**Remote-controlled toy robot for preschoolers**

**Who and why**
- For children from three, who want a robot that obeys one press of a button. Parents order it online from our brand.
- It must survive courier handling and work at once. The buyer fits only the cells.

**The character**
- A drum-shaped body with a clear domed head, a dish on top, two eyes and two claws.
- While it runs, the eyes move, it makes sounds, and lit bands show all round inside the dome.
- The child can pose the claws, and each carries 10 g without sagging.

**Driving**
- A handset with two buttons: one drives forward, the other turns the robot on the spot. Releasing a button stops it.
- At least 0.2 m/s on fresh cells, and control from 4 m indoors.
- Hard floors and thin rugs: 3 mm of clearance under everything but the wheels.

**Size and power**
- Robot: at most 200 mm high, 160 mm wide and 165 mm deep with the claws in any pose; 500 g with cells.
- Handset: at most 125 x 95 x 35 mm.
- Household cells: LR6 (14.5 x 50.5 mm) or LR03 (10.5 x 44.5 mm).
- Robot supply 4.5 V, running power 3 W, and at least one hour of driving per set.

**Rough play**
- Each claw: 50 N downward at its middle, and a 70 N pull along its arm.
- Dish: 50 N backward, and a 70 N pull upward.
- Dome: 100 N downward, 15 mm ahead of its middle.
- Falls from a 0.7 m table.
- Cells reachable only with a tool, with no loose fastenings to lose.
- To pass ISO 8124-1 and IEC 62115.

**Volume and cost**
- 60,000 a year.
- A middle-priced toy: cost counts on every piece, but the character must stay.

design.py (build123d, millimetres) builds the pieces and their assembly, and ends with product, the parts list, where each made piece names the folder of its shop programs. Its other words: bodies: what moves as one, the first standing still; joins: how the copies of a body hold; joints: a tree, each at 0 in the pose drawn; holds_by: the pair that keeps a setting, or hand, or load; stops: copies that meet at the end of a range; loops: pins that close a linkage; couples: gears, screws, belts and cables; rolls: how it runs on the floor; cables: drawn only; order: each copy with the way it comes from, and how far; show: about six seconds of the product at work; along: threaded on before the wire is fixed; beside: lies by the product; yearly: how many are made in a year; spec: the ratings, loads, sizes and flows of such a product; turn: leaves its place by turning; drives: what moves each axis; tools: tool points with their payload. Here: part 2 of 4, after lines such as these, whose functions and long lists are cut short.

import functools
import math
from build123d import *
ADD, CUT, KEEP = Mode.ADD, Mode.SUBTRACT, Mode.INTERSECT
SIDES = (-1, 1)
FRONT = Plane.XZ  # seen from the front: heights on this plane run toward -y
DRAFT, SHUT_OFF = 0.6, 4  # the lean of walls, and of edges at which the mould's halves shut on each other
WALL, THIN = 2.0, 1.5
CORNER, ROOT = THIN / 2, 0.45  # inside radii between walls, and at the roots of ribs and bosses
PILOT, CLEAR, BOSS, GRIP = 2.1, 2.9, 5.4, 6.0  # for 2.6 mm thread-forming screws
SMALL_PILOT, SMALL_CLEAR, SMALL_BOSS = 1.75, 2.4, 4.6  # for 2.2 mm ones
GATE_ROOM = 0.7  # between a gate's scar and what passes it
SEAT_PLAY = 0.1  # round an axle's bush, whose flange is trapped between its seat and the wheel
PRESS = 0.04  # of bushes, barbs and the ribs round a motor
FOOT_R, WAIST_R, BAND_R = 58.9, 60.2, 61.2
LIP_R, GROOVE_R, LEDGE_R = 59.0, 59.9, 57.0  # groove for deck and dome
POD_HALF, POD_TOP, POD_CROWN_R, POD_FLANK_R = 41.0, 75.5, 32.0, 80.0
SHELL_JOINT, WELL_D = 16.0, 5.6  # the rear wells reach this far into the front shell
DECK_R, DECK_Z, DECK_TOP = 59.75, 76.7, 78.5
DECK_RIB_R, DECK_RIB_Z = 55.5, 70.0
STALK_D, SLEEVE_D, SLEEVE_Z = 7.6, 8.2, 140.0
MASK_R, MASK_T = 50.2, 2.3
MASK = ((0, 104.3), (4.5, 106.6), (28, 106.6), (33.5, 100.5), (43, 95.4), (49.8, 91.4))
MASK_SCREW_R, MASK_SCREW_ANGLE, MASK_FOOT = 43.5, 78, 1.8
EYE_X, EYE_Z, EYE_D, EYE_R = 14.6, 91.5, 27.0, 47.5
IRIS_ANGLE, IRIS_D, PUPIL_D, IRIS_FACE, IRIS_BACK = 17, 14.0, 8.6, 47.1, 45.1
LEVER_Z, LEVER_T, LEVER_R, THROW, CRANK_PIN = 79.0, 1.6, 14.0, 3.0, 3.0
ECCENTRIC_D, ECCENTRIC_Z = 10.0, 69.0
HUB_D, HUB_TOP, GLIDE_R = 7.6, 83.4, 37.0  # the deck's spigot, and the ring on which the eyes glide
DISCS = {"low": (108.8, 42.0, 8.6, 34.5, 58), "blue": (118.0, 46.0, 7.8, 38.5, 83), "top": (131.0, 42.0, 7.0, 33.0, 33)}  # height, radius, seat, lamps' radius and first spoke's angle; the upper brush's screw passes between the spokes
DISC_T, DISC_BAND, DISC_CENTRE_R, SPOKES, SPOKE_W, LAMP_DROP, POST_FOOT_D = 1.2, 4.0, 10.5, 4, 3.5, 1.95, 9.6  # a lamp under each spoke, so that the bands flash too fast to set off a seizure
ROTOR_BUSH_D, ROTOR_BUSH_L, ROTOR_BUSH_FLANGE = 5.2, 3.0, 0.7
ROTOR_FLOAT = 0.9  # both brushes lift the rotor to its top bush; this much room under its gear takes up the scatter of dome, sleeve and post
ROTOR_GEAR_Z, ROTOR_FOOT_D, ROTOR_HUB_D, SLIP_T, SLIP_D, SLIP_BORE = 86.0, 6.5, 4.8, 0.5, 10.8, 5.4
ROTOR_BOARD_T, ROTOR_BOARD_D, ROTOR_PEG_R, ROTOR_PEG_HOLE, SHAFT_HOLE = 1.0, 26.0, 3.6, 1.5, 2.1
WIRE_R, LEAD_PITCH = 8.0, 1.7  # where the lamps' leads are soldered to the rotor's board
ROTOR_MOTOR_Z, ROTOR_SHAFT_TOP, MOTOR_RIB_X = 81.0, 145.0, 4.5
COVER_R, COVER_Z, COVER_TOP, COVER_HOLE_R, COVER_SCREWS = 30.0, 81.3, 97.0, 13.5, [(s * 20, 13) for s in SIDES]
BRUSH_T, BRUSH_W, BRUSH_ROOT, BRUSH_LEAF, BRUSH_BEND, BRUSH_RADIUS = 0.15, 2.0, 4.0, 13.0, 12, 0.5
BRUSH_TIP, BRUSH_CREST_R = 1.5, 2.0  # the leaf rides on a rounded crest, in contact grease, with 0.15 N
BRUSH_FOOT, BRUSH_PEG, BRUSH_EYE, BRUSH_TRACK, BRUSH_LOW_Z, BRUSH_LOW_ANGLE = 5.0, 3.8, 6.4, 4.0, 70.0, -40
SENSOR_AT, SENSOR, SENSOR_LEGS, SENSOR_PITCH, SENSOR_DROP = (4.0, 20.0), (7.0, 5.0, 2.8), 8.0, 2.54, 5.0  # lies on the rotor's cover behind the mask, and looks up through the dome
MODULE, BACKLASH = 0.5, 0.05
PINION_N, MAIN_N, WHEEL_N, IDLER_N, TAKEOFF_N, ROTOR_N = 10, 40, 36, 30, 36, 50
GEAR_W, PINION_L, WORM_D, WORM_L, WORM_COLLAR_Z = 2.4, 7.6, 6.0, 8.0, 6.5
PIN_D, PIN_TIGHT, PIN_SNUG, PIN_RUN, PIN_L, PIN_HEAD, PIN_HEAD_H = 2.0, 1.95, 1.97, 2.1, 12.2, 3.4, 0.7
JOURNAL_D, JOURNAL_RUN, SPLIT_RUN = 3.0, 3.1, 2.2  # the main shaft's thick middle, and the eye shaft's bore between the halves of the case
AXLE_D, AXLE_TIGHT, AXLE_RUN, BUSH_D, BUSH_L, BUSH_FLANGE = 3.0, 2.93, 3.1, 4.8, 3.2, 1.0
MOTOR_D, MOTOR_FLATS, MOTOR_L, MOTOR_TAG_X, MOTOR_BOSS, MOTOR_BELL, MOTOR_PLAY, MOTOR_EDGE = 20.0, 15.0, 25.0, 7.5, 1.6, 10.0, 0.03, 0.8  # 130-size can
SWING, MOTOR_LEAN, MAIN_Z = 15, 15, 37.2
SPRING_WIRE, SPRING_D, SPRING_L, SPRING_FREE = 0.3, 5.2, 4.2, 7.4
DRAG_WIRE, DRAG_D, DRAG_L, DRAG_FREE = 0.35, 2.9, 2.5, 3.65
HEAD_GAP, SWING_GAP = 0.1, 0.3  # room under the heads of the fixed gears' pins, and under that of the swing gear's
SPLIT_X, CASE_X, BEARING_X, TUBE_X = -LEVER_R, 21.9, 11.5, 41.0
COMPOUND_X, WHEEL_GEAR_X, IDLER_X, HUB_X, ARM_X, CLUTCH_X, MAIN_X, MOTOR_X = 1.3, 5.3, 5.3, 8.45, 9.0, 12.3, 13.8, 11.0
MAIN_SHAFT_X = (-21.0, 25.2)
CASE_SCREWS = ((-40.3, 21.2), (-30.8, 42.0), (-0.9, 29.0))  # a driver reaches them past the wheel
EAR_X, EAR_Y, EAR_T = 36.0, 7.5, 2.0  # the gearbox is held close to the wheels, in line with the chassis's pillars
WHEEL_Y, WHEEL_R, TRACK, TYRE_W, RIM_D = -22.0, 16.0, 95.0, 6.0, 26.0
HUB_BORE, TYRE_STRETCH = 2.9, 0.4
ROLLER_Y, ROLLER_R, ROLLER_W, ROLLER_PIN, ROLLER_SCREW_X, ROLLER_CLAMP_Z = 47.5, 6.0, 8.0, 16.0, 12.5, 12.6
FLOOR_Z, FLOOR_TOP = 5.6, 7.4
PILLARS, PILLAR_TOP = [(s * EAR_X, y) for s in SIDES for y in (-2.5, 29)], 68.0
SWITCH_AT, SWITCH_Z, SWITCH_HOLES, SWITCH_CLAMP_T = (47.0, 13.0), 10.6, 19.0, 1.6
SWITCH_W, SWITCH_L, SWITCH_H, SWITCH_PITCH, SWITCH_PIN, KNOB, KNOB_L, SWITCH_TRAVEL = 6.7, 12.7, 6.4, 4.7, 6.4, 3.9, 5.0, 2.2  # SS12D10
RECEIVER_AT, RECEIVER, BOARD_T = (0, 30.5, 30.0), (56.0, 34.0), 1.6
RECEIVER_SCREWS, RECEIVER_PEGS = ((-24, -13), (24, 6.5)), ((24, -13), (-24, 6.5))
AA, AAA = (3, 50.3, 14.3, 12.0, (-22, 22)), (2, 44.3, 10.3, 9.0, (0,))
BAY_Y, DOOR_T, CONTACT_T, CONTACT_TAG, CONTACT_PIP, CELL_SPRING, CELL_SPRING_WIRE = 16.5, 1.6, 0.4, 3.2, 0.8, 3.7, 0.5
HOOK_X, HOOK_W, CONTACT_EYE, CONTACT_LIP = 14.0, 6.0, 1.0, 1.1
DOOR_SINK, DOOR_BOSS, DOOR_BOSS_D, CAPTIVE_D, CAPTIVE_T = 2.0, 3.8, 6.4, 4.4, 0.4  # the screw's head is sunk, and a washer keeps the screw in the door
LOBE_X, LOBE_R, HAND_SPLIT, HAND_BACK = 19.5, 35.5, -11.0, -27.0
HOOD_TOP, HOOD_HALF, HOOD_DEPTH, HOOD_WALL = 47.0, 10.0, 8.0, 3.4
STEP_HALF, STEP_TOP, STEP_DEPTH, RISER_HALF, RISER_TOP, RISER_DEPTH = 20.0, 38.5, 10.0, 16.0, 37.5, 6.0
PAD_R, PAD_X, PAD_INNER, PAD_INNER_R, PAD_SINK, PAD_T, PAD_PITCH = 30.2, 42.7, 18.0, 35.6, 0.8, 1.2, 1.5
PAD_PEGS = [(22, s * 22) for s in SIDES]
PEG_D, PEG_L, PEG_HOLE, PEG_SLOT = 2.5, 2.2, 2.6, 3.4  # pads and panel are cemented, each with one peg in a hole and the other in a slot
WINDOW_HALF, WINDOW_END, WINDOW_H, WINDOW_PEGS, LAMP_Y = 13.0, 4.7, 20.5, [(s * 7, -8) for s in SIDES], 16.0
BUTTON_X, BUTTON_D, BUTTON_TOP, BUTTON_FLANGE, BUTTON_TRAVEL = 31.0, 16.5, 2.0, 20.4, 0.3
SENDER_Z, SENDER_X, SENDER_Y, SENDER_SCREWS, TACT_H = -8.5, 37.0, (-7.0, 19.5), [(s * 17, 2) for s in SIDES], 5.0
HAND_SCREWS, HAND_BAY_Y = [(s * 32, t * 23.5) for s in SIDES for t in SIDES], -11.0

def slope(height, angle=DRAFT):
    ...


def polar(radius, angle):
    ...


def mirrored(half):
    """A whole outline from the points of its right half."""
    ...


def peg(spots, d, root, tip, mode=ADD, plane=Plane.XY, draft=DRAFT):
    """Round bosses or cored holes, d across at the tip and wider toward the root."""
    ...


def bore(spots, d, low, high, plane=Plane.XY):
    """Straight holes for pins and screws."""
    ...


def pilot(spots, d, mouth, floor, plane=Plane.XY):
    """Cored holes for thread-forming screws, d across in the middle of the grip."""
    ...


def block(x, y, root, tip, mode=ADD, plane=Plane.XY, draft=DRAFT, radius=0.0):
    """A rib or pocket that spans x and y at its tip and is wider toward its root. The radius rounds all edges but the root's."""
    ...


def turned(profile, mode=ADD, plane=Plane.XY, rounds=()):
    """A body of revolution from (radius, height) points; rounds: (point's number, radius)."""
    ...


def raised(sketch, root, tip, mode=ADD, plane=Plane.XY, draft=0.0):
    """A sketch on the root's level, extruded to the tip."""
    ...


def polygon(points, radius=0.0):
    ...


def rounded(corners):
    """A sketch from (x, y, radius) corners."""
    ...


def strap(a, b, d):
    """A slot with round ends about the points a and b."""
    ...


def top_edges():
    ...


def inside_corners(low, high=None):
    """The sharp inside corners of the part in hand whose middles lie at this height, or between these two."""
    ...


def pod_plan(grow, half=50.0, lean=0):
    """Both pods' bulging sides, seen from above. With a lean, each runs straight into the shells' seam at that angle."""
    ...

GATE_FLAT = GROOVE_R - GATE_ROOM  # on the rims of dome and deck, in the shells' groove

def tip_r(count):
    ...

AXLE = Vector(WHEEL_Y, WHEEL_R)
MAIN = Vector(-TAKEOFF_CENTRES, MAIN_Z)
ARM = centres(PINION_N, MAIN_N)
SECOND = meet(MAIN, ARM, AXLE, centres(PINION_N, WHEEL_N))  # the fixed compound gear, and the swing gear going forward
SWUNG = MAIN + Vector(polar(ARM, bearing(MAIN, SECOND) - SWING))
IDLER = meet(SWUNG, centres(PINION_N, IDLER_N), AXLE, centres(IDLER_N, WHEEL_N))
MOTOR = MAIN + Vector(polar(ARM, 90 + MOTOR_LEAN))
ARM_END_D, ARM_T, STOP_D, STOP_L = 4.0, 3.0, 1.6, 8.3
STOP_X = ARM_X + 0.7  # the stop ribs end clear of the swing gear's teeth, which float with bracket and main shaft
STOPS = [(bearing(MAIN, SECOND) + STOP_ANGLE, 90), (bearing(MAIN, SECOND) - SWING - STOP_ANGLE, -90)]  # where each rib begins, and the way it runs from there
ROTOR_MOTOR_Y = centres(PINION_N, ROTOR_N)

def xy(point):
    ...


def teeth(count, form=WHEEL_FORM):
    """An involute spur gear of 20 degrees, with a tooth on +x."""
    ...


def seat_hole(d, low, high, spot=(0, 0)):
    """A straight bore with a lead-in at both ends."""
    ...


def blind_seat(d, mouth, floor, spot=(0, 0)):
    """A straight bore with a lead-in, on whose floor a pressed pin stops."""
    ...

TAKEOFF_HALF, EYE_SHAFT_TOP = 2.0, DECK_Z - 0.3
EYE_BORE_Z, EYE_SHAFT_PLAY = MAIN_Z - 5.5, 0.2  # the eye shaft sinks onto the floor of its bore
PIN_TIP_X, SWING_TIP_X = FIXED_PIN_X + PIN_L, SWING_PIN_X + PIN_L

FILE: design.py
@functools.cache
def make_swing_bracket():
    """Hangs free on the main shaft's journal. The swing gear's pin is pressed in until it is flush with the boss, on a flat anvil."""
    start, end = PINION_L / 2 + 0.15, CLUTCH_X - 0.15
    with BuildPart() as p:
        raised(strap((0, 0), (ARM, 0), ARM_END_D), ARM_X, ARM_X + ARM_T)
        turned([(0, start), (2.7, start), (2.8, ARM_X), (3.1, ARM_X), (3.05, end), (0, end)])
        peg([(ARM, 0)], ARM_END_D, ARM_X + ARM_T, SWING_TIP_X, draft=0)
        seat_hole(JOURNAL_RUN, start, end)
        seat_hole(PIN_TIGHT, ARM_X, SWING_TIP_X, (ARM, 0))
    return p.part


def pin(d, low, high):
    with BuildPart() as p:
        turned([(0, low), (d / 2 - 0.2, low), (d / 2, low + 0.3), (d / 2, high - 0.3), (d / 2 - 0.2, high), (0, high)])
    return p.part


@functools.cache
def make_gear_pin():
    with BuildPart() as p:
        turned([(0, -PIN_HEAD_H), (PIN_HEAD / 2, -PIN_HEAD_H), (PIN_HEAD / 2, 0), (PIN_D / 2, 0), (PIN_D / 2, PIN_L - 0.3), (PIN_D / 2 - 0.2, PIN_L), (0, PIN_L)], rounds=[(1, 0.3)])
    return p.part


WHEEL_X = TRACK / 2 - TYRE_W / 2 - 1  # the back of a hub's flange
BRUSH_RISE = BRUSH_LEAF * math.sin(math.radians(BRUSH_BEND)) + BRUSH_T - (BRUSH_CREST_R + BRUSH_T / 2) * (1 / math.cos(math.radians(BRUSH_BEND)) - 1)
BRUSH_REACH = BRUSH_ROOT + BRUSH_LEAF * math.cos(math.radians(BRUSH_BEND))
ROTOR_SHAFT_Z = BRUSH_LOW_Z - BRUSH_T + BRUSH_RISE


def make_main_shaft():
    """Pinion and clutch disc stop on the two shoulders of its journal."""
    (low, high), r = MAIN_SHAFT_X, PIN_D / 2
    with BuildPart() as p:
        turned([(0, low), (r - 0.2, low), (r, low + 0.3), (r, PINION_L / 2), (JOURNAL_D / 2, PINION_L / 2), (JOURNAL_D / 2, CLUTCH_X), (r, CLUTCH_X), (r, high - 0.3), (r - 0.2, high), (0, high)])
    return p.part


def make_half_axle():
    return pin(AXLE_D, WHEEL_GEAR_X, WHEEL_X + TYRE_W + 1)


def make_eye_shaft():
    return pin(PIN_D, EYE_BORE_Z + EYE_SHAFT_PLAY, EYE_SHAFT_TOP)


def make_rotor_shaft():
    return pin(PIN_D, ROTOR_SHAFT_Z, ROTOR_SHAFT_TOP)


def coil(d, wire, length):
    with BuildPart() as p:
        turned([(d / 2 - wire, 0), (d / 2, 0), (d / 2, length), (d / 2 - wire, length)])
    return p.part


def make_clutch_spring():
    return coil(SPRING_D, SPRING_WIRE, SPRING_L)


def make_drag_spring():
    return coil(DRAG_D, DRAG_WIRE, DRAG_L)


# ---------------------------------------------------------------- gearbox, whose x, y, z are the robot's y, z, x

def motor_outline(grow=0.0):
    with BuildSketch() as outline:
        Circle(MOTOR_D / 2 + grow)
        Rectangle(2 * MOTOR_D, MOTOR_FLATS + 2 * grow, mode=KEEP)
    return outline.sketch


MOTOR_PLANE = Plane(MOTOR, x_dir=polar(1, MOTOR_LEAN) + (0,), z_dir=(0, 0, 1))
LOBES = [(AXLE, tip_r(WHEEL_N) + 0.4), (SECOND, tip_r(MAIN_N) + 0.4), (SWUNG, tip_r(MAIN_N) + 0.4), (IDLER, tip_r(IDLER_N) + 0.5), (MAIN, tip_r(MAIN_N) + 0.5), (MOTOR, 4.0)]
TAKEOFF_ROOM = tip_r(TAKEOFF_N) + 0.6


def case_room(grow):
    """A lobe round each gear, the motor's cradle and the take-off gear's pocket."""
    end, cradle_end, play = CASE_X + grow, MOTOR_X + 0.3 + grow, MOTOR_PLAY + grow
    with BuildSketch() as outline:
        for centre, radius in LOBES:
            with Locations(centre):
                Circle(radius + grow + slope(end - SPLIT_X))
        fillet(outline.vertices(), CORNER + THIN - grow)
    with BuildPart() as cradle:
        peg([(0, 0)], MOTOR_D + 2 * play, SPLIT_X, cradle_end, plane=MOTOR_PLANE)
        block((-MOTOR_D, MOTOR_D), (-MOTOR_FLATS / 2 - play, MOTOR_FLATS / 2 + play), SPLIT_X, cradle_end, KEEP, MOTOR_PLANE)
        fillet(top_edges(), CORNER + grow)
    with BuildPart() as p:
        raised(outline.sketch, SPLIT_X, end, draft=DRAFT)
        fillet(top_edges(), CORNER + grow)
        add(cradle.part)
        block((-6, TAKEOFF_ROOM + grow), (MAIN_Z - TAKEOFF_HALF + 0.1 - grow, MAIN_Z + TAKEOFF_HALF - 0.1 + grow), SPLIT_X, SPLIT_X + TAKEOFF_ROOM + grow, radius=CORNER + grow)
    return p.part


def axle_tube(inner, wall_in, wall_out, side):
    """A half axle's inner bearing and the seat of its bush, on a web with two slots for the screws that hold the gearbox down."""
    end = side * (TUBE_X - BUSH_FLANGE)
    peg([xy(AXLE)], 6, wall_in, inner)
    peg([xy(AXLE)], 7, wall_out, end)
    block((WHEEL_Y - EAR_Y - 3, WHEEL_Y + EAR_Y + 3), (WHEEL_R - EAR_T / 2, WHEEL_R + EAR_T / 2), wall_out, side * (EAR_X + 3))
    for s in SIDES:
        block((WHEEL_Y + s * EAR_Y - 1.4, WHEEL_Y + s * EAR_Y + 1.4), (WHEEL_R - 2, WHEEL_R + 2), side * (EAR_X + 4), side * (EAR_X - 1.5), CUT)
    seat_hole(AXLE_RUN, *sorted((inner, inner + side * (BUSH_L + 0.3))), xy(AXLE))
    peg([xy(AXLE)], AXLE_RUN + 0.5, end, inner + side * BUSH_L, CUT)
    bore([xy(AXLE)], BUSH_D + SEAT_PLAY, *sorted((end, end - side * BUSH_L)))
    peg([xy(AXLE)], BUSH_D + SEAT_PLAY, end, end - side * 0.3, CUT, draft=40)


@functools.cache
def make_axle_bush():
    with BuildPart() as p:
        turned([(0, 0.2 - BUSH_L), (BUSH_D / 2 - 0.2, 0.2 - BUSH_L), (BUSH_D / 2, 0.6 - BUSH_L), (BUSH_D / 2, 0), (3.3, 0), (3.2, BUSH_FLANGE), (0, BUSH_FLANGE)])
        seat_hole(AXLE_RUN, 0.2 - BUSH_L, BUSH_FLANGE)
    return p.part


EYE_SHAFT_PLANE = Plane((0, 0, SPLIT_X), x_dir=(0, 0, 1), z_dir=(0, 1, 0))


@functools.cache
def make_gearbox_case():
    with BuildPart() as p:
        add(case_room(THIN))
        fillet(inside_corners(SPLIT_X, CASE_X), CORNER)
        peg(CASE_SCREWS, BOSS + 0.6, SPLIT_X, SPLIT_X + 9)
        fillet(inside_corners(SPLIT_X, SPLIT_X + 8), CORNER)
        add(case_room(0), mode=CUT)
        axle_tube(BEARING_X, CASE_X, CASE_X + 0.5, 1)
        peg([xy(IDLER)], 4.4, CASE_X, HUB_X)
        for angle, away in STOPS:
            nose = MAIN + polar(ARM, angle)
            raised(strap(nose, nose + polar(STOP_L, angle + away), STOP_D + 2 * slope(CASE_X - STOP_X)), CASE_X, STOP_X, draft=DRAFT)
        peg([xy(MAIN)], 4.8, CASE_X + 1, MAIN_SHAFT_X[1] + 0.2)
        fillet(inside_corners(CASE_X - 0.5, CASE_X + THIN), ROOT)
        seat_hole(PIN_RUN, CASE_X, MAIN_SHAFT_X[1] + 0.2, xy(MAIN))
        tip = IDLER_X - HEAD_GAP + PIN_L
        peg([xy(IDLER)], PIN_D + 0.02, HUB_X, tip - 5, CUT)
        blind_seat(PIN_SNUG, HUB_X, tip, xy(IDLER))
        peg([xy(IDLER)], PIN_D - 0.8, tip, CASE_X - 1, CUT)
        pilot(CASE_SCREWS, PILOT, SPLIT_X, SPLIT_X + 7.6)
        bore(CASE_SCREWS, 4.3, SPLIT_X, SPLIT_X + 0.8)
        bore([(0, 0)], SPLIT_RUN, EYE_BORE_Z, MAIN_Z + 8, EYE_SHAFT_PLANE)
    return p.part


def plate_pockets(grow):
    with BuildPart() as p:
        peg([xy(MAIN)], WORM_D + 2 * MODULE + 1.2 + 2 * grow, SPLIT_X, SPLIT_X - WORM_L / 2 - 0.15 - grow)
        block((-TAKEOFF_ROOM - grow, TAKEOFF_ROOM + grow), (MAIN_Z - TAKEOFF_HALF + 0.1 - grow, MAIN_Z + TAKEOFF_HALF - 0.1 + grow), SPLIT_X, SPLIT_X - 4 - grow)
        block((-9.2 - grow, 9.2 + grow), (MAIN_Z - TAKEOFF_HALF + 0.1 - grow, MAIN_Z + TAKEOFF_HALF - 0.1 + grow), SPLIT_X, SPLIT_X - TAKEOFF_ROOM - grow)
    return p.part


def motor_window():
    """Passes a motor's end bell and its two tags."""
    with BuildSketch() as outline:
        Circle(MOTOR_BELL / 2 + MOTOR_PLAY)
        SlotOverall(2 * MOTOR_TAG_X + 3, 3.6)
    return outline.sketch


PLATE_BACK = SPLIT_X - WALL


@functools.cache
def make_gearbox_plate():
    with BuildSketch() as outline:
        for centre, radius in LOBES:
            with Locations(centre):
                Circle(radius + THIN + 0.3)
        add(MOTOR_PLANE.location * motor_outline(THIN + 0.3))
        with Locations(*CASE_SCREWS):
            Circle(BOSS / 2 + 0.4)
    with BuildPart() as p:
        raised(outline.sketch, PLATE_BACK, SPLIT_X)
        add(plate_pockets(THIN))
        peg([xy(MAIN)], 4.8, SPLIT_X - 5, MAIN_SHAFT_X[0] - 0.2)
        add(plate_pockets(0), mode=CUT)
        axle_tube(-BEARING_X, SPLIT_X, PLATE_BACK + 0.5, -1)
        peg([xy(SECOND)], 4.2, SPLIT_X, -ARM_X - 0.1)
        peg(CASE_SCREWS, 4.1, SPLIT_X, SPLIT_X + 0.6, draft=0)
        blind_seat(PIN_SNUG, -ARM_X - 0.1, -PIN_TIP_X, xy(SECOND))
        seat_hole(PIN_RUN, MAIN_SHAFT_X[0] - 0.2, SPLIT_X - WORM_L / 2 - 0.15, xy(MAIN))
        bore(CASE_SCREWS, 2.7, PLATE_BACK, SPLIT_X + 1)
        raised(motor_window(), PLATE_BACK, SPLIT_X, CUT, MOTOR_PLANE)
        bore([(0, 0)], SPLIT_RUN, EYE_BORE_Z, MAIN_Z + 8, EYE_SHAFT_PLANE)
    return p.part


@functools.cache
def make_wheel_hub():
    rim = RIM_D / 2
    with BuildPart() as p:
        turned([(0, TUBE_X + 0.2 - WHEEL_X), (2.9, TUBE_X + 0.2 - WHEEL_X), (3, 0), (rim + 1.2, 0), (rim + 1.1, 1), (rim, 1), (rim - 0.07, TYRE_W + 0.6), (rim - 0.4, TYRE_W + 1),
                (rim - 1.5, TYRE_W + 1), (rim - 1.6, 1.6), (3.1, 1.6), (3, TYRE_W + 1), (0, TYRE_W + 1)])
        seat_hole(HUB_BORE, TUBE_X + 0.2 - WHEEL_X, TYRE_W + 1)
    return p.part


@functools.cache
def make_tyre():
    inner = RIM_D / 2 - TYRE_STRETCH
    with BuildPart() as p:
        turned([(inner, 0), (WHEEL_R - 0.06, 0), (WHEEL_R, TYRE_W / 2), (WHEEL_R - 0.06, TYRE_W), (inner - 0.03, TYRE_W), (inner - 0.06, TYRE_W / 2)], rounds=[(1, 1.2), (3, 1.2)])
    return p.part


@functools.cache
def make_roller():
    with BuildPart() as p:
        turned([(0, 0), (ROLLER_R - 0.3, 0), (ROLLER_R, ROLLER_W / 2), (ROLLER_R - 0.3, ROLLER_W), (0, ROLLER_W)], rounds=[(1, 0.8), (3, 0.8)])
        for face, floor in ((0, ROLLER_W / 2 - 0.8), (ROLLER_W, ROLLER_W / 2 + 0.8)):
            turned([(2.5, face), (2.6, floor), (4.1, floor), (4.2, face)], CUT)
        seat_hole(PIN_D + 0.2, 0, ROLLER_W)
    return p.part


@functools.cache
def make_roller_clamp():
    """A ribbed bridge whose two legs hold the roller's pin in its troughs."""
    with BuildPart() as p:
        raised(strap((-ROLLER_SCREW_X, 0), (ROLLER_SCREW_X, 0), 6.5), 0, 1.8)
        block((3 - ROLLER_SCREW_X, ROLLER_SCREW_X - 3), (-0.6, 0.6), 1.8, 3.6)
        for s in SIDES:
            block((s * 5.4, s * 7.8), (-0.85, 0.85), 0, ROLLER_R + PIN_D / 2 - ROLLER_CLAMP_Z)
        bore([(s * ROLLER_SCREW_X, 0) for s in SIDES], SMALL_CLEAR, 0, 1.8)
    return p.part


# ---------------------------------------------------------------- battery bays, with z = 0 on the outside

class Bay:
    """Cells side by side along y, head to tail, behind a ribbed door with two hooks and its screws."""

    def __init__(self, count, length, d, plate, screws):
        self.count, self.length, self.d, self.plate, self.pitch = count, length, d, plate, d + 0.7
        self.half_x, self.half_y = (length + CELL_SPRING + CONTACT_PIP) / 2 + CONTACT_T, count * self.pitch / 2
        self.axis, self.roof = DOOR_T + 0.3 + d / 2, DOOR_T + 0.6 + d
        self.screws = [(x, self.half_y + 5.5) for x in screws]
        self.rows = [(k - (count - 1) / 2) * self.pitch for k in range(count)]
        self.gaps = [y + self.pitch / 2 for y in self.rows[:-1]]
        self.plus = [1 - 2 * (k % 2) for k in range(count)]  # the end at which each cell has its plus pole
        self.ends = [(1, self.rows[0]), (-self.plus[-1], self.rows[-1])]
        self.links = [(-s, y) for s, y in zip(self.plus, self.gaps)]
        self.tag_top = self.roof + THIN + CONTACT_TAG - 1

    def box(self):
        with BuildPart() as p:
            block((-self.half_x - THIN, self.half_x + THIN), (-self.half_y - THIN, self.half_y + THIN), 0.5, self.roof + THIN)
            fillet(top_edges().filter_by(Axis.X), CORNER + THIN)
            peg(self.screws, 10, 0.5, DOOR_BOSS + THIN)
            for x, y in self.screws:
                block((x - 4.5, x + 4.5), (self.half_y, y), 0.5, DOOR_T + 1.5)
            peg(self.screws, SMALL_BOSS, DOOR_BOSS, DOOR_BOSS + 7)
        return p.part

    def door_outline(self, grow):
        with BuildSketch() as outline:
            Rectangle(2 * (self.half_x + 0.3 + grow), 2 * (self.half_y + 0.3 + grow))
            for x, y in self.screws:
                add(strap((x, self.half_y - 4), (x, y), 7 + 2 * grow))
        return outline.sketch

    def room(self):
        """The cells' room and the door's recess. Each contact slides in behind two lips, up to the end of its slot."""
        with BuildPart() as p:
            block((1.75 - self.half_x, self.half_x - 1.75), (-self.half_y, self.half_y), 0, self.roof, radius=CORNER)
            for y in self.gaps:
                block((-15, 15), (y - 0.5, y + 0.5), self.roof + 0.1, self.roof - 3, CUT)
            fillet(top_edges().filter_by(lambda e: abs(e.center().X) < 16 and abs(e.center().Y) < self.half_y - 2), ROOT)
            for places, half in ((self.ends, self.plate / 2), (self.links, (self.plate + self.pitch) / 2)):
                for s, y in places:
                    block((s * (self.half_x - CONTACT_T - 0.05), s * self.half_x), (y - half - 0.05, y + half + 0.05), 0, self.axis + self.plate / 2)
                    block((s * (self.half_x - 3), s * (self.half_x - 0.2)), (y - half + CONTACT_LIP, y + half - CONTACT_LIP), 0, self.roof)
            for s, y in self.ends:
                block((s * (self.half_x - 1.1), s * self.half_x), (y - 1.8, y + 1.8), self.axis + self.plate / 2, self.roof + THIN, draft=0)
            raised(self.door_outline(0), 0, DOOR_T)
            block((self.half_x, self.half_x + 0.1 + GATE_ROOM), (-2.5, 2.5), 0, DOOR_T, draft=0)  # clears the door's gate
            peg(self.screws, DOOR_BOSS_D + 0.5, DOOR_T, DOOR_BOSS)
            peg(self.screws, SMALL_PILOT - 0.06, DOOR_BOSS, DOOR_BOSS + 5.8)
        return p.part

    def notches(self, sill):
        """Windows for the door's hooks. Their edges lean, since the mould's halves shut on each other there."""
        with BuildPart() as p:
            for s in SIDES:
                block((s * HOOK_X - HOOK_W / 2 - 0.3, s * HOOK_X + HOOK_W / 2 + 0.3), (-self.half_y - 2.6, -self.half_y + 0.2), self.roof + THIN + 1, sill, draft=SHUT_OFF)
                block((s * HOOK_X - HOOK_W / 2 - 0.3, s * HOOK_X + HOOK_W / 2 + 0.3), (-self.half_y - 0.3, -self.half_y + 0.2), sill, DOOR_T - 0.1, draft=0)
        return p.part

    def door(self, sill):
        with BuildPart() as p:
            raised(self.door_outline(-0.2), 0, DOOR_T)
            for s in SIDES:
                hook = [(1.3, DOOR_T), (0.9, sill + 1.3), (-1.5, sill + 1.3), (-1.5, sill + 0.3), (-0.1, sill + 0.08), (-0.1, DOOR_T)]
                raised(polygon([(y - self.half_y, z) for y, z in hook]), s * HOOK_X - HOOK_W / 2, s * HOOK_X + HOOK_W / 2, plane=Plane.YZ)
            for y, top in (*((y, self.axis - self.d / 4) for y in self.gaps), (self.half_y - 1.2, self.axis - 0.4 * self.d)):  # ribs between the cells and along the screws' edge
                block((3 - self.half_x, self.half_x - 3), (y - 0.55, y + 0.55), DOOR_T, top)
            peg(self.screws, DOOR_BOSS_D, DOOR_T, DOOR_BOSS)
            peg(self.screws, 4.5, 0, DOOR_SINK, CUT)
            peg(self.screws, CAPTIVE_D + 0.2, DOOR_BOSS, DOOR_BOSS - CAPTIVE_T - 0.1, CUT)
            bore(self.screws, SMALL_CLEAR, 0, DOOR_BOSS)
        return p.part

    def contact(self, *poles):
        """A stock push-in contact, about its middle: a barbed plate with a pip for "+" and a clinched conical spring for "-", and a tag if it has one pole.
        The spring is drawn as its envelope, a little into the cell"""
        half, high = (self.plate + (len(poles) - 1) * self.pitch) / 2, self.plate / 2
        barb, top = half + 0.05 + slope(high) + PRESS, self.tag_top - self.axis
        with BuildPart() as p:
            raised(polygon([(-half, -high), (half, -high), (half, high), (-half, high)], 0.8), 0, CONTACT_T)
            raised(polygon(mirrored([(half - 0.5, -2), (barb, -0.3), (barb, 0.3), (half - 0.5, 2)])), 0, CONTACT_T)
            if len(poles) == 1:
                raised(polygon(mirrored([(1.6, 0), (1.6, top)]), 0.8), 0, CONTACT_T)
                bore([(0, top - 1.6)], CONTACT_EYE, 0, CONTACT_T)
            for k, pole in enumerate(poles):
                at = Plane(((k - (len(poles) - 1) / 2) * self.pitch, 0, CONTACT_T))
                if pole == "+":
                    turned([(0, 0), (2.3, 0), (1.5, CONTACT_PIP), (0, CONTACT_PIP)], plane=at)
                else:
                    foot, tip = self.plate / 3, self.plate / 5
                    turned([(foot - CELL_SPRING_WIRE, 0), (foot, 0), (tip, CELL_SPRING + 0.3), (tip - CELL_SPRING_WIRE, CELL_SPRING + 0.3)], plane=at)
        return p.part

    def end_places(self):
        return [Plane((s * self.half_x, y, self.axis), x_dir=(0, -s, 0), z_dir=(-s, 0, 0)).location for s, y in self.ends]

    def link_places(self):
        return [Plane((s * self.half_x, y, self.axis), x_dir=(0, 1, 0), z_dir=(-s, 0, 0)).location for s, y in self.links]

    def cell_places(self):
        return [Plane((-s * (self.half_x - CONTACT_T - CELL_SPRING), y, self.axis), z_dir=(s, 0, 0)).location for s, y in zip(self.plus, self.rows)]

    def tag(self, k):
        s, y = self.ends[k]
        return Vector(s * (self.half_x - CONTACT_T / 2), y, self.tag_top)


ROBOT_BAY, HAND_BAY = Bay(*AA), Bay(*AAA)
ROBOT_BAY_AT, HAND_BAY_AT = Pos(0, BAY_Y, FLOOR_Z), Pos(0, HAND_BAY_Y, HAND_BACK)


def make_battery_door():
    return ROBOT_BAY.door(FLOOR_TOP - FLOOR_Z)


def make_handset_door():
    return HAND_BAY.door(WALL)


# ---------------------------------------------------------------- chassis

EAR_SCREWS = [(s * EAR_X, WHEEL_Y + t * EAR_Y) for s in SIDES for t in SIDES]
SWITCH_SCREWS = [(SWITCH_AT[0], SWITCH_AT[1] + s * SWITCH_HOLES / 2) for s in SIDES]
ROLLER_SCREWS = [(s * ROLLER_SCREW_X, ROLLER_Y) for s in SIDES]


def on_receiver(spots):
    return [(RECEIVER_AT[0] + x, RECEIVER_AT[1] + y) for x, y in spots]


def pillar_wells():
    with BuildPart() as p:
        peg(PILLARS, WELL_D, FLOOR_Z, PILLAR_TOP - WALL)
        peg(PILLARS, CLEAR, PILLAR_TOP - WALL, PILLAR_TOP, draft=0)
    return p.part


def about_switch(grow):
    return [(at - size / 2 - grow, at + size / 2 + grow) for at, size in zip(SWITCH_AT, (SWITCH_W, SWITCH_L))]


def switch_recess():
    """A hollow in the underside, in which a finger reaches the power switch's knob."""
    with BuildPart() as p:
        block(*about_switch(0.15), FLOOR_Z, SWITCH_Z - THIN)
        block(*[(at - size / 2 - 0.3, at + size / 2 + 0.3) for at, size in zip(SWITCH_AT, (KNOB, KNOB + SWITCH_TRAVEL))], SWITCH_Z - THIN, SWITCH_Z)
    return p.part


@functools.cache
def make_switch_clamp():
    """Holds the power switch in its seat; the pins pass through its slot."""
    holes = [(0, s * SWITCH_HOLES / 2) for s in SIDES]
    with BuildPart() as p:
        raised(strap(*holes, SWITCH_W), 0, SWITCH_CLAMP_T)
        raised(strap((0, -SWITCH_PITCH), (0, SWITCH_PITCH), 2.4), 0, SWITCH_CLAMP_T, CUT)
        bore(holes, SMALL_CLEAR, 0, SWITCH_CLAMP_T)
    return p.part


@functools.cache
def make_chassis():
    bay_front, bay_top, seat = BAY_Y - ROBOT_BAY.half_y - THIN, FLOOR_Z + ROBOT_BAY.roof + THIN, WHEEL_R - EAR_T / 2 - 0.06
    with BuildSketch() as plan:
        Circle(FOOT_R - WALL - 0.15)
        add(pod_plan(-WALL - 0.25, POD_HALF - WALL - 0.25))
        with Locations(*((s * TRACK / 2, WHEEL_Y) for s in SIDES)):
            RectangleRounded(TYRE_W + 3.4, 28.6, 1, mode=CUT)
        with Locations(((PLATE_BACK + CASE_X + THIN) / 2, WHEEL_Y)):
            RectangleRounded(CASE_X + THIN - PLATE_BACK + 0.6, 16.6, 0.5, mode=CUT)
    with BuildPart() as p:
        raised(plan.sketch, FLOOR_Z, FLOOR_TOP)
        add(ROBOT_BAY_AT * ROBOT_BAY.box())
        peg(PILLARS, WELL_D + 2.6, FLOOR_TOP, PILLAR_TOP + 1.5)
        peg(EAR_SCREWS, BOSS, FLOOR_TOP, seat)
        for s in SIDES:  # ribs that lead the load from the front pillars to the axles
            rib = (s * EAR_X - 0.6, s * EAR_X + 0.6)
            block(rib, (WHEEL_Y - EAR_Y, WHEEL_Y + EAR_Y), FLOOR_TOP, WHEEL_R - 4.2)
            block(rib, (WHEEL_Y + EAR_Y, bay_front + 1), FLOOR_TOP, seat - 0.3)
        for x, y in PILLARS:  # webs that tie the pillars to the bay
            block((math.copysign(ROBOT_BAY.half_x + 0.5, x), x), (y - 0.6, y + 0.6), FLOOR_TOP, bay_top - 0.5)
        block(*about_switch(0.15 + THIN), FLOOR_TOP, SWITCH_Z + 2.4)
        peg(SWITCH_SCREWS, SMALL_BOSS, FLOOR_TOP, SWITCH_Z + SWITCH_H)
        peg(ROLLER_SCREWS, SMALL_BOSS, FLOOR_TOP, ROLLER_CLAMP_Z)
        peg(on_receiver(RECEIVER_SCREWS), SMALL_BOSS, bay_top - 0.5, RECEIVER_AT[2])
        peg(on_receiver(RECEIVER_PEGS), 3.4, bay_top - 0.5, RECEIVER_AT[2])
        fillet(inside_corners(FLOOR_TOP), CORNER)
        fillet(inside_corners(bay_top - 0.4, bay_top), ROOT)
        peg(on_receiver(RECEIVER_PEGS), 2.1, RECEIVER_AT[2], RECEIVER_AT[2] + 2.4, draft=2)
        block((-9.4, 9.4), (ROLLER_Y - 2.4, ROLLER_Y + 2.4), FLOOR_Z, ROLLER_R - 2.3, draft=10)
        block((-ROLLER_W / 2 - 0.3, ROLLER_W / 2 + 0.3), (ROLLER_Y - ROLLER_R - 0.5, ROLLER_Y + ROLLER_R + 0.5), 0, FLOOR_TOP, CUT)
        block((-ROLLER_PIN / 2 - 0.15, ROLLER_PIN / 2 + 0.15), (ROLLER_Y - 1.03, ROLLER_Y + 1.03), FLOOR_TOP, ROLLER_R - PIN_D / 2, CUT)
        add([ROBOT_BAY_AT * ROBOT_BAY.room(), ROBOT_BAY_AT * ROBOT_BAY.notches(FLOOR_TOP - FLOOR_Z), pillar_wells(), switch_recess()], mode=CUT)
        block(*about_switch(0.15), SWITCH_Z + 2.4, SWITCH_Z, CUT)
        peg(PILLARS, BOSS + 0.25, PILLAR_TOP + 1.5, PILLAR_TOP, CUT, draft=10)
        pilot(EAR_SCREWS, PILOT, seat, FLOOR_TOP)
        pilot(SWITCH_SCREWS, SMALL_PILOT, SWITCH_Z + SWITCH_H, FLOOR_TOP)
        pilot(ROLLER_SCREWS, SMALL_PILOT, ROLLER_CLAMP_Z, FLOOR_TOP - 0.5)
        pilot(on_receiver(RECEIVER_SCREWS), SMALL_PILOT, RECEIVER_AT[2], bay_top)
    return p.part


# ---------------------------------------------------------------- deck, eyes and light rotor

MASK_SCREWS = [polar(MASK_SCREW_R, s * MASK_SCREW_ANGLE - 90) for s in SIDES]
MASK_PEGS = [polar(MASK_SCREW_R + 1, s * (MASK_SCREW_ANGLE - 6.5) - 90) for s in SIDES]
ROTOR_FOOT, POST_TOP = HUB_TOP + ROTOR_BUSH_FLANGE + ROTOR_FLOAT, SLEEVE_Z - ROTOR_BUSH_FLANGE - 0.05
SLIP_Z = COVER_TOP + BRUSH_RISE
ROTOR_BOARD_Z = SLIP_Z + SLIP_T
HIGH_BRUSH = Plane((BRUSH_REACH, BRUSH_TRACK, 0), x_dir=(-1, 0, 0), z_dir=(0, 0, 1))  # trails along the slip ring's tangent
LOW_BRUSH = Plane((*polar(BRUSH_REACH, BRUSH_LOW_ANGLE), 0), x_dir=(*polar(-1, BRUSH_LOW_ANGLE), 0), z_dir=(0, 0, 1))
ROTOR_MOTOR_PLANE = Plane((0, ROTOR_MOTOR_Y, 0))
WIRE_HOLES = [(BRUSH_REACH + BRUSH_EYE, BRUSH_TRACK), (SENSOR_AT[0] + SENSOR_LEGS + 1.5, SENSOR_AT[1] + 1.5)]


def rotor_motor_room(grow):
    with BuildPart() as p:
        raised(motor_outline(grow + 0.05 + slope(MOTOR_L - 2.5)), DECK_TOP, ROTOR_MOTOR_Z - MOTOR_L - grow, plane=ROTOR_MOTOR_PLANE, draft=DRAFT)
    return p.part


def motor_ribs():
    """Six crush ribs with a lead-in centre the rotor's motor in its drafted well, up to the mouth."""
    floor = ROTOR_MOTOR_Z - MOTOR_L
    for turn, reach, places in ((0, MOTOR_D / 2, [0]), (90, MOTOR_FLATS / 2, [-MOTOR_RIB_X, MOTOR_RIB_X])):
        face = reach - PRESS / 2
        section = polygon([(face, floor), (reach + 1, floor), (reach + 1, DECK_TOP), (reach + 0.25, DECK_TOP), (face, DECK_TOP - 1)])
        for side in (0, 180):
            for at in places:
                raised(section, at - 0.5, at + 0.5, plane=Plane(ROTOR_MOTOR_PLANE.location * Rot(0, 0, turn + side) * FRONT.location))

@functools.cache
def make_deck():
    """Carries eyes, mask and light rotor"""
    cover_seat = COVER_TOP - THIN
    with BuildPart() as p:
        peg([(0, 0)], 2 * DECK_R, DECK_Z, DECK_TOP, draft=0)
        block((-10, 10), (GATE_FLAT, GROOVE_R), DECK_Z, DECK_TOP, CUT, draft=0)
        add(rotor_motor_room(THIN))
        peg(COVER_SCREWS, SMALL_BOSS, DECK_TOP, cover_seat)
        fillet(inside_corners(DECK_Z, DECK_TOP), CORNER)
        peg([(0, 0)], HUB_D - 0.12, DECK_TOP, HUB_TOP)
        peg([(0, 0)], HUB_D + 2.6, DECK_TOP, LEVER_Z - 0.05)
        turned([(GLIDE_R - 0.7, DECK_TOP), (GLIDE_R + 0.7, DECK_TOP), (GLIDE_R + 0.3, LEVER_Z - 0.05), (GLIDE_R - 0.3, LEVER_Z - 0.05)])
        peg([(0, 0)], HUB_D - 0.6, DECK_Z, DECK_Z - 2.5)
        peg(PILLARS, BOSS, DECK_Z, PILLAR_TOP)
        for x, y in PILLARS:  # ribs cross at each pillar, and carry a hand that leans on the dome
            end_x, end_y = (math.copysign(math.sqrt(DECK_RIB_R**2 - a**2), b) for a, b in ((y, x), (x, y)))
            block((x * (0.6 if y < 0 else 0), end_x), (y - 0.55, y + 0.55), DECK_Z, DECK_RIB_Z)
            block((x - 0.55, x + 0.55), (ROTOR_MOTOR_Y, end_y), DECK_Z, DECK_RIB_Z)
        peg(MASK_SCREWS, SMALL_BOSS, DECK_Z, DECK_Z - 4)
        peg(MASK_PEGS, 1.8, DECK_TOP, DECK_TOP + MASK_FOOT, draft=2)
        block((-1.5, 1.5), (57.2, GATE_FLAT - 0.1), DECK_TOP, DECK_TOP + 0.9)
        peg([(0, 0)], SMALL_BOSS, DECK_Z, BRUSH_LOW_Z, plane=LOW_BRUSH)
        block((-BRUSH_PEG - 0.8, -1.5), (-0.75, 0.75), DECK_Z, BRUSH_LOW_Z, plane=LOW_BRUSH)
        fillet(inside_corners(DECK_Z), ROOT)
        peg([(-BRUSH_PEG, 0)], 1.2, BRUSH_LOW_Z, BRUSH_LOW_Z - 1, plane=LOW_BRUSH, draft=2)
        pilot([(0, 0)], SMALL_PILOT, BRUSH_LOW_Z, DECK_Z, LOW_BRUSH)
        add(rotor_motor_room(0), mode=CUT)
        motor_ribs()
        raised(motor_window(), ROTOR_MOTOR_Z - MOTOR_L - THIN, ROTOR_MOTOR_Z - MOTOR_L, CUT, ROTOR_MOTOR_PLANE)
        peg([(0, 0)], PIN_D + 0.8, DECK_Z - 2.5, HUB_TOP, CUT)
        blind_seat(ROTOR_BUSH_D - PRESS, HUB_TOP, HUB_TOP - ROTOR_BUSH_L - 0.1)
        seat_hole(ECCENTRIC_D + 0.3, DECK_Z, DECK_TOP, (-LEVER_R, 0))
        bore(WIRE_HOLES, 3.5, DECK_Z, DECK_TOP)
        pilot(PILLARS, PILOT, PILLAR_TOP, DECK_Z)
        bore(MASK_SCREWS, SMALL_PILOT, DECK_Z - 4, DECK_TOP)
        pilot(COVER_SCREWS, SMALL_PILOT, cover_seat, cover_seat - 8)
    return p.part


def standing_wall(r, foot, top):
    """The section of an upright curved wall, drafted on both faces."""
    lean = slope(top - foot, 1)
    return [(r - MASK_T, foot), (r, foot), (r - lean, top), (r - MASK_T + lean, top)]


def eye_windows():
    with BuildSketch() as windows:
        with Locations(*((s * EYE_X, EYE_Z) for s in SIDES)):
            Circle(EYE_D / 2)
        with Locations((0, DECK_TOP)):
            Rectangle(4 * EYE_D, 5, mode=CUT)
    return windows.sketch


@functools.cache
def make_mask():
    with BuildPart() as p:
        turned(standing_wall(MASK_R, DECK_TOP, 107))
        raised(polygon(mirrored([*MASK, (MASK_R + 1, 90.4), (MASK_R + 1, DECK_TOP - 1)])), 0, 60, KEEP, FRONT)
        split(bisect_by=Plane((0, -3, DECK_TOP), z_dir=(0, -1, -0.05)), keep=Keep.TOP)
        raised(eye_windows(), 30, 60, CUT, FRONT)
        for s in SIDES:  # feet
            corners = [polar(r, s * (MASK_SCREW_ANGLE + a) - 90) for r, a in ((MASK_R - 1, -10), (MASK_SCREW_R - 3.2, -10), (MASK_SCREW_R - 3.2, 5), (MASK_R - 1, 5))]
            raised(polygon(corners), DECK_TOP, DECK_TOP + MASK_FOOT)
        bore(MASK_SCREWS, SMALL_CLEAR, DECK_TOP, DECK_TOP + MASK_FOOT)
        bore(MASK_PEGS, 2.05, DECK_TOP, DECK_TOP + MASK_FOOT)
    return p.part


def iris_plane(side):
    return Plane((0, 0, EYE_Z), x_dir=(0, 0, 1), z_dir=(*polar(1, side * IRIS_ANGLE - 90), 0))


def iris_seat(side, out):
    """A cone wide enough for its core to be drawn straight ahead."""
    with BuildPart() as p:
        peg([(0, 0)], IRIS_D + 0.06 - 2 * slope(IRIS_FACE - 44, IRIS_ANGLE + 1.5), out, 44, plane=iris_plane(side), draft=IRIS_ANGLE + 1.5)
    return p.part


@functools.cache
def make_eye_carrier():
    """The whites of both eyes, behind the mask, on a sector with a slotted lever."""
    with BuildSketch() as sector:
        Circle(EYE_R - 1)
        Polygon((0, 0), polar(80, -138), polar(80, -42), align=None, mode=KEEP)
        add(strap((0, 0), (-LEVER_R - THROW, 0), CRANK_PIN + 4.2))
        Circle(HUB_D / 2 + 1.6)
        add(strap((THROW - LEVER_R + 0.3, 0), (-LEVER_R - THROW - 0.3, 0), CRANK_PIN + 0.2), mode=CUT)
    with BuildPart() as p:
        turned(standing_wall(EYE_R, LEVER_Z, 105.4))
        raised(polygon(mirrored([(36.6, LEVER_Z - 1), (35.6, 92), (32.6, 100), (27, 105.8)])), 10, 60, KEEP, FRONT)
        raised(sector.sketch, LEVER_Z, LEVER_Z + LEVER_T)
        fillet(inside_corners(LEVER_Z + LEVER_T), CORNER)
        peg([(0, 0)], HUB_D + 2.9, LEVER_Z + LEVER_T, HUB_TOP - 0.1)
        peg([(0, 0)], HUB_D + 0.1, LEVER_Z, HUB_TOP, CUT)
        peg([(0, 0)], HUB_D + 0.1, LEVER_Z, LEVER_Z + 0.4, CUT, draft=45)
        for s in SIDES:
            add(iris_seat(s, 50), mode=CUT)
    return p.part


@functools.cache
def make_iris():
    """A tinted ring lens; through its pupil the black rotor cover shows."""
    front = IRIS_FACE - IRIS_BACK
    with BuildPart() as p:
        turned([(PUPIL_D / 2 - slope(front), 0), (IRIS_D / 2 - slope(front, IRIS_ANGLE + 1.5), 0), (IRIS_D / 2, front), (PUPIL_D / 2, front)])
    return p.part


@functools.cache
def make_rotor_cover():
    """Hides the rotor's gears, holds its motor down, and carries the upper brush and the sensor. The rotor's gear drops through its hole"""
    under, (x, y), (length, width, _) = COVER_TOP - THIN, SENSOR_AT, SENSOR
    with BuildPart() as p:
        turned([(COVER_HOLE_R, COVER_TOP), (COVER_R - 0.3, COVER_TOP), (COVER_R, COVER_Z), (COVER_R - THIN, COVER_Z), (COVER_R - THIN - 0.3, under), (COVER_HOLE_R, under)], rounds=[(1, 2.2), (4, 0.7)])
        for s in SIDES:
            block((s * 6.4, s * 7.6), (ROTOR_MOTOR_Y - 1, ROTOR_MOTOR_Y + 4), under, ROTOR_MOTOR_Z)
            block((-BRUSH_EYE, 0), (s * (BRUSH_FOOT / 2 + 0.06), s * (BRUSH_FOOT / 2 + 1)), COVER_TOP, COVER_TOP + 0.8, plane=HIGH_BRUSH)
            block((x - length / 2, x + length / 2), (y + s * (width / 2 + 0.06), y + s * (width / 2 + 1.1)), COVER_TOP, COVER_TOP + 1.6)
        peg([(0, 0)], SMALL_BOSS, under, COVER_TOP - 6, plane=HIGH_BRUSH)
        peg(COVER_SCREWS, SMALL_BOSS + 2.2, under, under - 1.2)
        peg(COVER_SCREWS, SMALL_BOSS + 0.2, under - 1.2, under, CUT, draft=10)
        bore(COVER_SCREWS, SMALL_CLEAR, under, COVER_TOP)
        bore([(0, 0)], SMALL_PILOT, COVER_TOP - 6, COVER_TOP, HIGH_BRUSH)
        bore(WIRE_HOLES[:1], 2.4, under, COVER_TOP)
        raised(strap(*((x + SENSOR_LEGS, y + s * SENSOR_PITCH) for s in SIDES), 1.8), under, COVER_TOP, CUT)
    return p.part


@functools.cache
def make_rotor_gear():
    """Pressed on from below until its hub meets the board, once all is soldered."""
    top = ROTOR_GEAR_Z + GEAR_W
    with BuildPart() as p:
        raised(teeth(ROTOR_N), ROTOR_GEAR_Z, top)
        turned([(4.4, ROTOR_GEAR_Z), (4.7, ROTOR_GEAR_Z + 0.9), (10, ROTOR_GEAR_Z + 0.9), (10.3, ROTOR_GEAR_Z)], CUT)
        peg([(0, 0)], ROTOR_FOOT_D, ROTOR_GEAR_Z, ROTOR_FOOT)
        peg([(0, 0)], ROTOR_HUB_D, top, ROTOR_BOARD_Z)
        seat_hole(PIN_TIGHT, ROTOR_FOOT, ROTOR_FOOT + 7.8)
        peg([(0, 0)], PIN_D + 0.6, ROTOR_BOARD_Z, ROTOR_FOOT + 7.7, CUT, draft=1.5)
    return p.part


@functools.cache
def make_slip_ring():
    """Reflow-soldered under the rotor's board, with the resistors."""
    with BuildPart() as p:
        peg([(0, 0)], SLIP_D, 0, SLIP_T, draft=0)
        bore([(0, 0)], SLIP_BORE, 0, SLIP_T)
    return p.part


def brush_outline(leaf=BRUSH_LEAF + BRUSH_TIP):
    """The flat blank as (x, y, radius) corners, about its screw."""
    right = [(BRUSH_ROOT + leaf, BRUSH_W / 2, 0.3), (2.6, BRUSH_W / 2, 0.3), (2.6, BRUSH_FOOT / 2, 0.5), (-BRUSH_EYE - 1.7, BRUSH_FOOT / 2, 0.8)]
    return right + [(x, -y, r) for x, y, r in reversed(right)]


BRUSH_HOLES = ((0, SMALL_CLEAR), (-BRUSH_PEG, 1.35), (-BRUSH_EYE, 1.2))


@functools.cache
def make_brush():
    """A flat foot, and a leaf that rises toward +x and turns down again over its crest."""
    root = Vector(BRUSH_ROOT, BRUSH_T / 2)
    crest = root + polar(BRUSH_LEAF, BRUSH_BEND)
    with BuildSketch() as section:
        with BuildLine():
            Polyline((-9, BRUSH_T / 2), root, crest, crest + polar(BRUSH_TIP + 1, -BRUSH_BEND))
            for corner, radius in ((root, BRUSH_RADIUS), (crest, BRUSH_CREST_R)):
                fillet(vertices().sort_by_distance(corner)[0], radius + BRUSH_T / 2)
            offset(amount=BRUSH_T / 2, side=Side.BOTH)
        make_face()
    with BuildPart() as p:
        raised(section.sketch, -3, 3, plane=FRONT)
        raised(rounded(brush_outline(polar(BRUSH_LEAF + BRUSH_TIP, BRUSH_BEND)[0])), -1, 4, KEEP)
        for x, d in BRUSH_HOLES:
            bore([(x, 0)], d, -1, 1)
    return p.part


POST_Z = ROTOR_BOARD_Z + ROTOR_BOARD_T
ROTOR_PEGS = [(s * ROTOR_PEG_R, 0) for s in SIDES]
DISC_HUB = 2.0  # under the plate


@functools.cache
def make_light_post():
    levels = [POST_Z, *(disc[0] - DISC_HUB for disc in DISCS.values()), POST_TOP]
    with BuildPart() as p:
        for d, low, high in zip((POST_FOOT_D, *(disc[2] for disc in DISCS.values())), levels, levels[1:]):
            peg([(0, 0)], d - 2 * slope(high - low), low, high)
        peg([(0, 0)], 4.2, POST_Z, 116, CUT, draft=1.5)
        peg([(0, 0)], 3.2, POST_TOP, 124, CUT)
        seat_hole(PIN_D + 0.04, 116, 124)
        peg(ROTOR_PEGS, 1.3, POST_Z, ROTOR_BOARD_Z + 0.1, draft=2)
    return p.part


def light_disc(which, rim):
    """A tinted ring on spokes. Under each spoke a lamp lies in a cradle, and shines outward through the rim."""
    z, radius, seat, lamp_r, turn = DISCS[which]
    hub, cradle = seat / 2 + 1.3, (lamp_r + 1.05, lamp_r + 3.2)
    with BuildSketch() as windows:
        Circle(radius - DISC_BAND)
        Circle(DISC_CENTRE_R, mode=CUT)
        with PolarLocations(radius / 2, SPOKES):
            Rectangle(radius, SPOKE_W, mode=CUT)
        with PolarLocations(lamp_r + 4, SPOKES):
            Rectangle(8, 6, mode=CUT)
        fillet(windows.vertices().filter_by(lambda v: math.hypot(v.X, v.Y) < DISC_CENTRE_R + 1), 2)
    with BuildPart() as p:
        turned([(0, -DISC_HUB), (hub, -DISC_HUB), (hub + 0.1, 0), *((radius + r, h) for r, h in rim), (0, DISC_T)])
        raised(windows.sketch, 0, DISC_T, CUT)
        bore([(0, 0)], seat + 0.04, -DISC_HUB, DISC_T)
        for k in range(SPOKES):
            block(cradle, (-2.7, 2.7), 0, -LAMP_DROP - 0.9, plane=Plane.XY.rotated((0, 0, k * 360 / SPOKES)))
            raised(strap((0, -LAMP_DROP), (0, -2 * LAMP_DROP), 3.06), lamp_r, lamp_r + 3.5, CUT, Plane(Rot(0, 0, k * 360 / SPOKES) * Plane.YZ.location))
        for above in DISCS.values():
            if above[0] > z:  # holes for the leads of the discs above
                bore([polar(WIRE_R, above[4] - turn + k * 360 / SPOKES) for k in range(SPOKES)], 2.6, 0, DISC_T)
    return p.part


@functools.cache
def make_low_disc():
    return light_disc("low", [(-1.7, 0), (-1.3, -2.8), (0, -2.8), (-0.1, 0.4), (-0.9, DISC_T)])


@functools.cache
def make_blue_disc():
    return light_disc("blue", [(-1.9, 0), (-1.5, -0.8), (0, -0.8), (-0.1, 0.6), (-0.7, DISC_T)])


@functools.cache
def make_top_disc():
    return light_disc("top", [(-3.4, 0), (-1.3, -3.7), (0, -3.7), (-0.02, -3.2), (-2.6, DISC_T)])


@functools.cache
def make_rotor_board():
    with BuildPart() as p:
        peg([(0, 0)], ROTOR_BOARD_D, 0, ROTOR_BOARD_T, draft=0)
        bore([(0, 0)], SHAFT_HOLE, 0, ROTOR_BOARD_T)
        bore(ROTOR_PEGS, ROTOR_PEG_HOLE, 0, ROTOR_BOARD_T)
    return p.part


@functools.cache
def make_receiver_board():
    with BuildPart() as p:
        raised(polygon(mirrored([(RECEIVER[0] / 2, -RECEIVER[1] / 2), (RECEIVER[0] / 2, RECEIVER[1] / 2)])), 0, BOARD_T)
        bore(RECEIVER_SCREWS + RECEIVER_PEGS, SMALL_CLEAR, 0, BOARD_T)
    return p.part


# ---------------------------------------------------------------- handset

HAND_DRAFT = 1.5


def lobes(face, grow=0.0):
    """One half of the handset, from the parting to its face or its back."""
    way = math.copysign(1, face - HAND_SPLIT)
    end, r = face + way * grow, LOBE_R + grow
    with BuildPart() as p:
        for s in SIDES:
            turned([(0, HAND_SPLIT), (r, HAND_SPLIT), (r - slope(end - HAND_SPLIT, HAND_DRAFT), end), (0, end)], plane=Plane((s * LOBE_X, 0, 0), x_dir=(-s, 0, 0)), rounds=[(2, 3.6 + grow)])
    return p.part


def hood(way, inside=False):
    side, top = (THIN, HOOD_TOP - HOOD_WALL) if inside else (0, HOOD_TOP)
    with BuildPart() as p:
        raised(polygon(mirrored([(HOOD_HALF + 4 - side, 25), (HOOD_HALF + (HOOD_TOP - top) * 0.18 - side, top)])), HAND_SPLIT, HAND_SPLIT + way * (HOOD_DEPTH - side), draft=HAND_DRAFT)
    return p.part


def funnel():
    """The hollow in the hood's end."""
    mouth = Plane((0, 0, HAND_SPLIT), x_dir=(1, 0, 0), z_dir=(0, 1, 0))
    with BuildPart() as p:
        block((-2.8, 2.8), (-1.6, 1.6), HOOD_TOP + 0.1, HOOD_TOP - 1.7, plane=mouth, draft=70.5)
    return p.part


HOOD_LAMP = Plane((0, HOOD_TOP - HOOD_WALL - 1.05, HAND_SPLIT), x_dir=(1, 0, 0), z_dir=(0, 1, 0))


def handset_room(face):
    way = math.copysign(1, face - HAND_SPLIT)
    with BuildPart() as p:
        add([lobes(face, -WALL), hood(way, inside=True)])
        if way < 0:
            block((THIN - STEP_HALF, STEP_HALF - THIN), (25, STEP_TOP - THIN), HAND_SPLIT, HAND_SPLIT - STEP_DEPTH + THIN, draft=HAND_DRAFT, radius=CORNER)
        else:
            block((THIN - RISER_HALF, RISER_HALF - THIN), (30, RISER_TOP - THIN), HAND_SPLIT, HAND_SPLIT + RISER_DEPTH - THIN, draft=HAND_DRAFT)
    return p.part


def handset_half(face):
    """A hollow half with its share of the hood and of the steps beside it."""
    way = math.copysign(1, face - HAND_SPLIT)
    with BuildPart() as p:
        add([lobes(face), hood(way)])
        block((-STEP_HALF, STEP_HALF), (25, STEP_TOP), HAND_SPLIT, HAND_SPLIT + (THIN if way > 0 else -STEP_DEPTH), draft=HAND_DRAFT * (STEP_DEPTH / THIN if way > 0 else 1))
        if way > 0:
            block((-RISER_HALF, RISER_HALF), (30, RISER_TOP), HAND_SPLIT, HAND_SPLIT + RISER_DEPTH, draft=HAND_DRAFT)
        add([handset_room(face), funnel()], mode=CUT)
        lamp = HOOD_LAMP.origin.Y
        block((-3, 3), (lamp - 1.3, lamp - 0.15), HAND_SPLIT + way * (HOOD_DEPTH - 1), HAND_SPLIT + way * 0.7)  # behind the lamp
        bore([(0, 0)], 3.1, 1, 6, HOOD_LAMP)
    return p.part


def pad_outline(grow=0.0):
    with BuildSketch() as outline:
        with Locations((LOBE_X, 0)):
            Circle(PAD_R + grow)
        with Locations((PAD_INNER - PAD_INNER_R, 0)):
            Circle(PAD_INNER_R - grow, mode=CUT)
        fillet(outline.vertices().filter_by(lambda v: abs(v.Y) > 10), 6 + grow)
        with Locations((PAD_X + grow + 10, 0)):
            Rectangle(20, 80, mode=CUT)
    return outline.sketch


def window_outline(grow=0.0):
    with BuildSketch() as outline:
        with BuildLine():
            for s in SIDES:
                ThreePointArc((s * (WINDOW_END + grow), -WINDOW_H - grow), (s * (WINDOW_HALF + grow), 0), (s * (WINDOW_END + grow), WINDOW_H + grow))
                Line((-WINDOW_END - grow, s * (WINDOW_H + grow)), (WINDOW_END + grow, s * (WINDOW_H + grow)))
        make_face()
    return outline.sketch


BUTTONS = [(s * BUTTON_X, 0) for s in SIDES]
HAND_JOINT = HAND_SPLIT - 1


@functools.cache
def make_handset_front():
    with BuildPart() as grooves:
        for s in SIDES:
            for k in range(-3, 4):
                block((s * (PAD_X + 1.2), s * 56), (k * 4.3 - 0.25, k * 4.3 + 0.25), -2.5, 1, draft=0)
            for t in SIDES:
                raised(strap((s * (PAD_X + 1.4), t * 19.6), (s * (PAD_X + 6), t * 23), 0.5), -2.5, 1)
        add(lobes(0, -0.25), mode=CUT)
    with BuildPart() as p:
        add(handset_half(0))
        add(grooves.part, mode=CUT)
        for turn in (0, 180):
            raised(Rot(0, 0, turn) * pad_outline(0.15), -PAD_SINK, 1, CUT)
        raised(window_outline(0.1), -PAD_SINK, 1, CUT)
        raised(polygon(mirrored([(0, 27), (3.4, 23.2)]), 0.3), -0.2, 0.4)
        peg(HAND_SCREWS, BOSS, -WALL, HAND_JOINT)
        peg(SENDER_SCREWS, SMALL_BOSS, -WALL, SENDER_Z)
        peg([(x, BUTTON_FLANGE / 2 + 0.2) for x, _ in BUTTONS], 1.6, -WALL, -WALL - 2.2, draft=2)
        pilot(HAND_SCREWS, PILOT, HAND_JOINT, -WALL)
        pilot(SENDER_SCREWS, SMALL_PILOT, SENDER_Z, -WALL)
        bore(BUTTONS, BUTTON_D + 0.5, -WALL, 0)
        for first, second in (*([(s * x, y) for x, y in PAD_PEGS] for s in SIDES), WINDOW_PEGS):
            along = (Vector(second) - Vector(first)).normalized() * (PEG_SLOT - PEG_HOLE) / 2
            bore([first], PEG_HOLE, -WALL, 0)
            raised(strap(Vector(second) - along, Vector(second) + along, PEG_HOLE), -WALL, 0, CUT)
        bore([(0, LAMP_Y)], 3.3, -WALL, 0)
    return p.part


def handset_wells():
    with BuildPart() as p:
        peg(HAND_SCREWS, WELL_D - 0.2, HAND_BACK, HAND_JOINT - WALL)
        peg(HAND_SCREWS, CLEAR, HAND_JOINT - WALL, HAND_JOINT, draft=0)
    return p.part


@functools.cache
def make_handset_back():
    """With the battery bay"""
    with BuildPart() as fittings:
        peg(HAND_SCREWS, WELL_D + 2.3, HAND_BACK + 1, HAND_JOINT + 1)
        add(HAND_BAY_AT * HAND_BAY.box())
        add(lobes(HAND_BACK, -0.8), mode=KEEP)
    with BuildPart() as p:
        add(handset_half(HAND_BACK))
        add(fittings.part)
        fillet(inside_corners(HAND_BACK + WALL), ROOT)
        add([handset_wells(), HAND_BAY_AT * HAND_BAY.room(), HAND_BAY_AT * HAND_BAY.notches(WALL)], mode=CUT)
        peg(HAND_SCREWS, BOSS + 0.25, HAND_JOINT + 1, HAND_JOINT, CUT, draft=10)
    return p.part
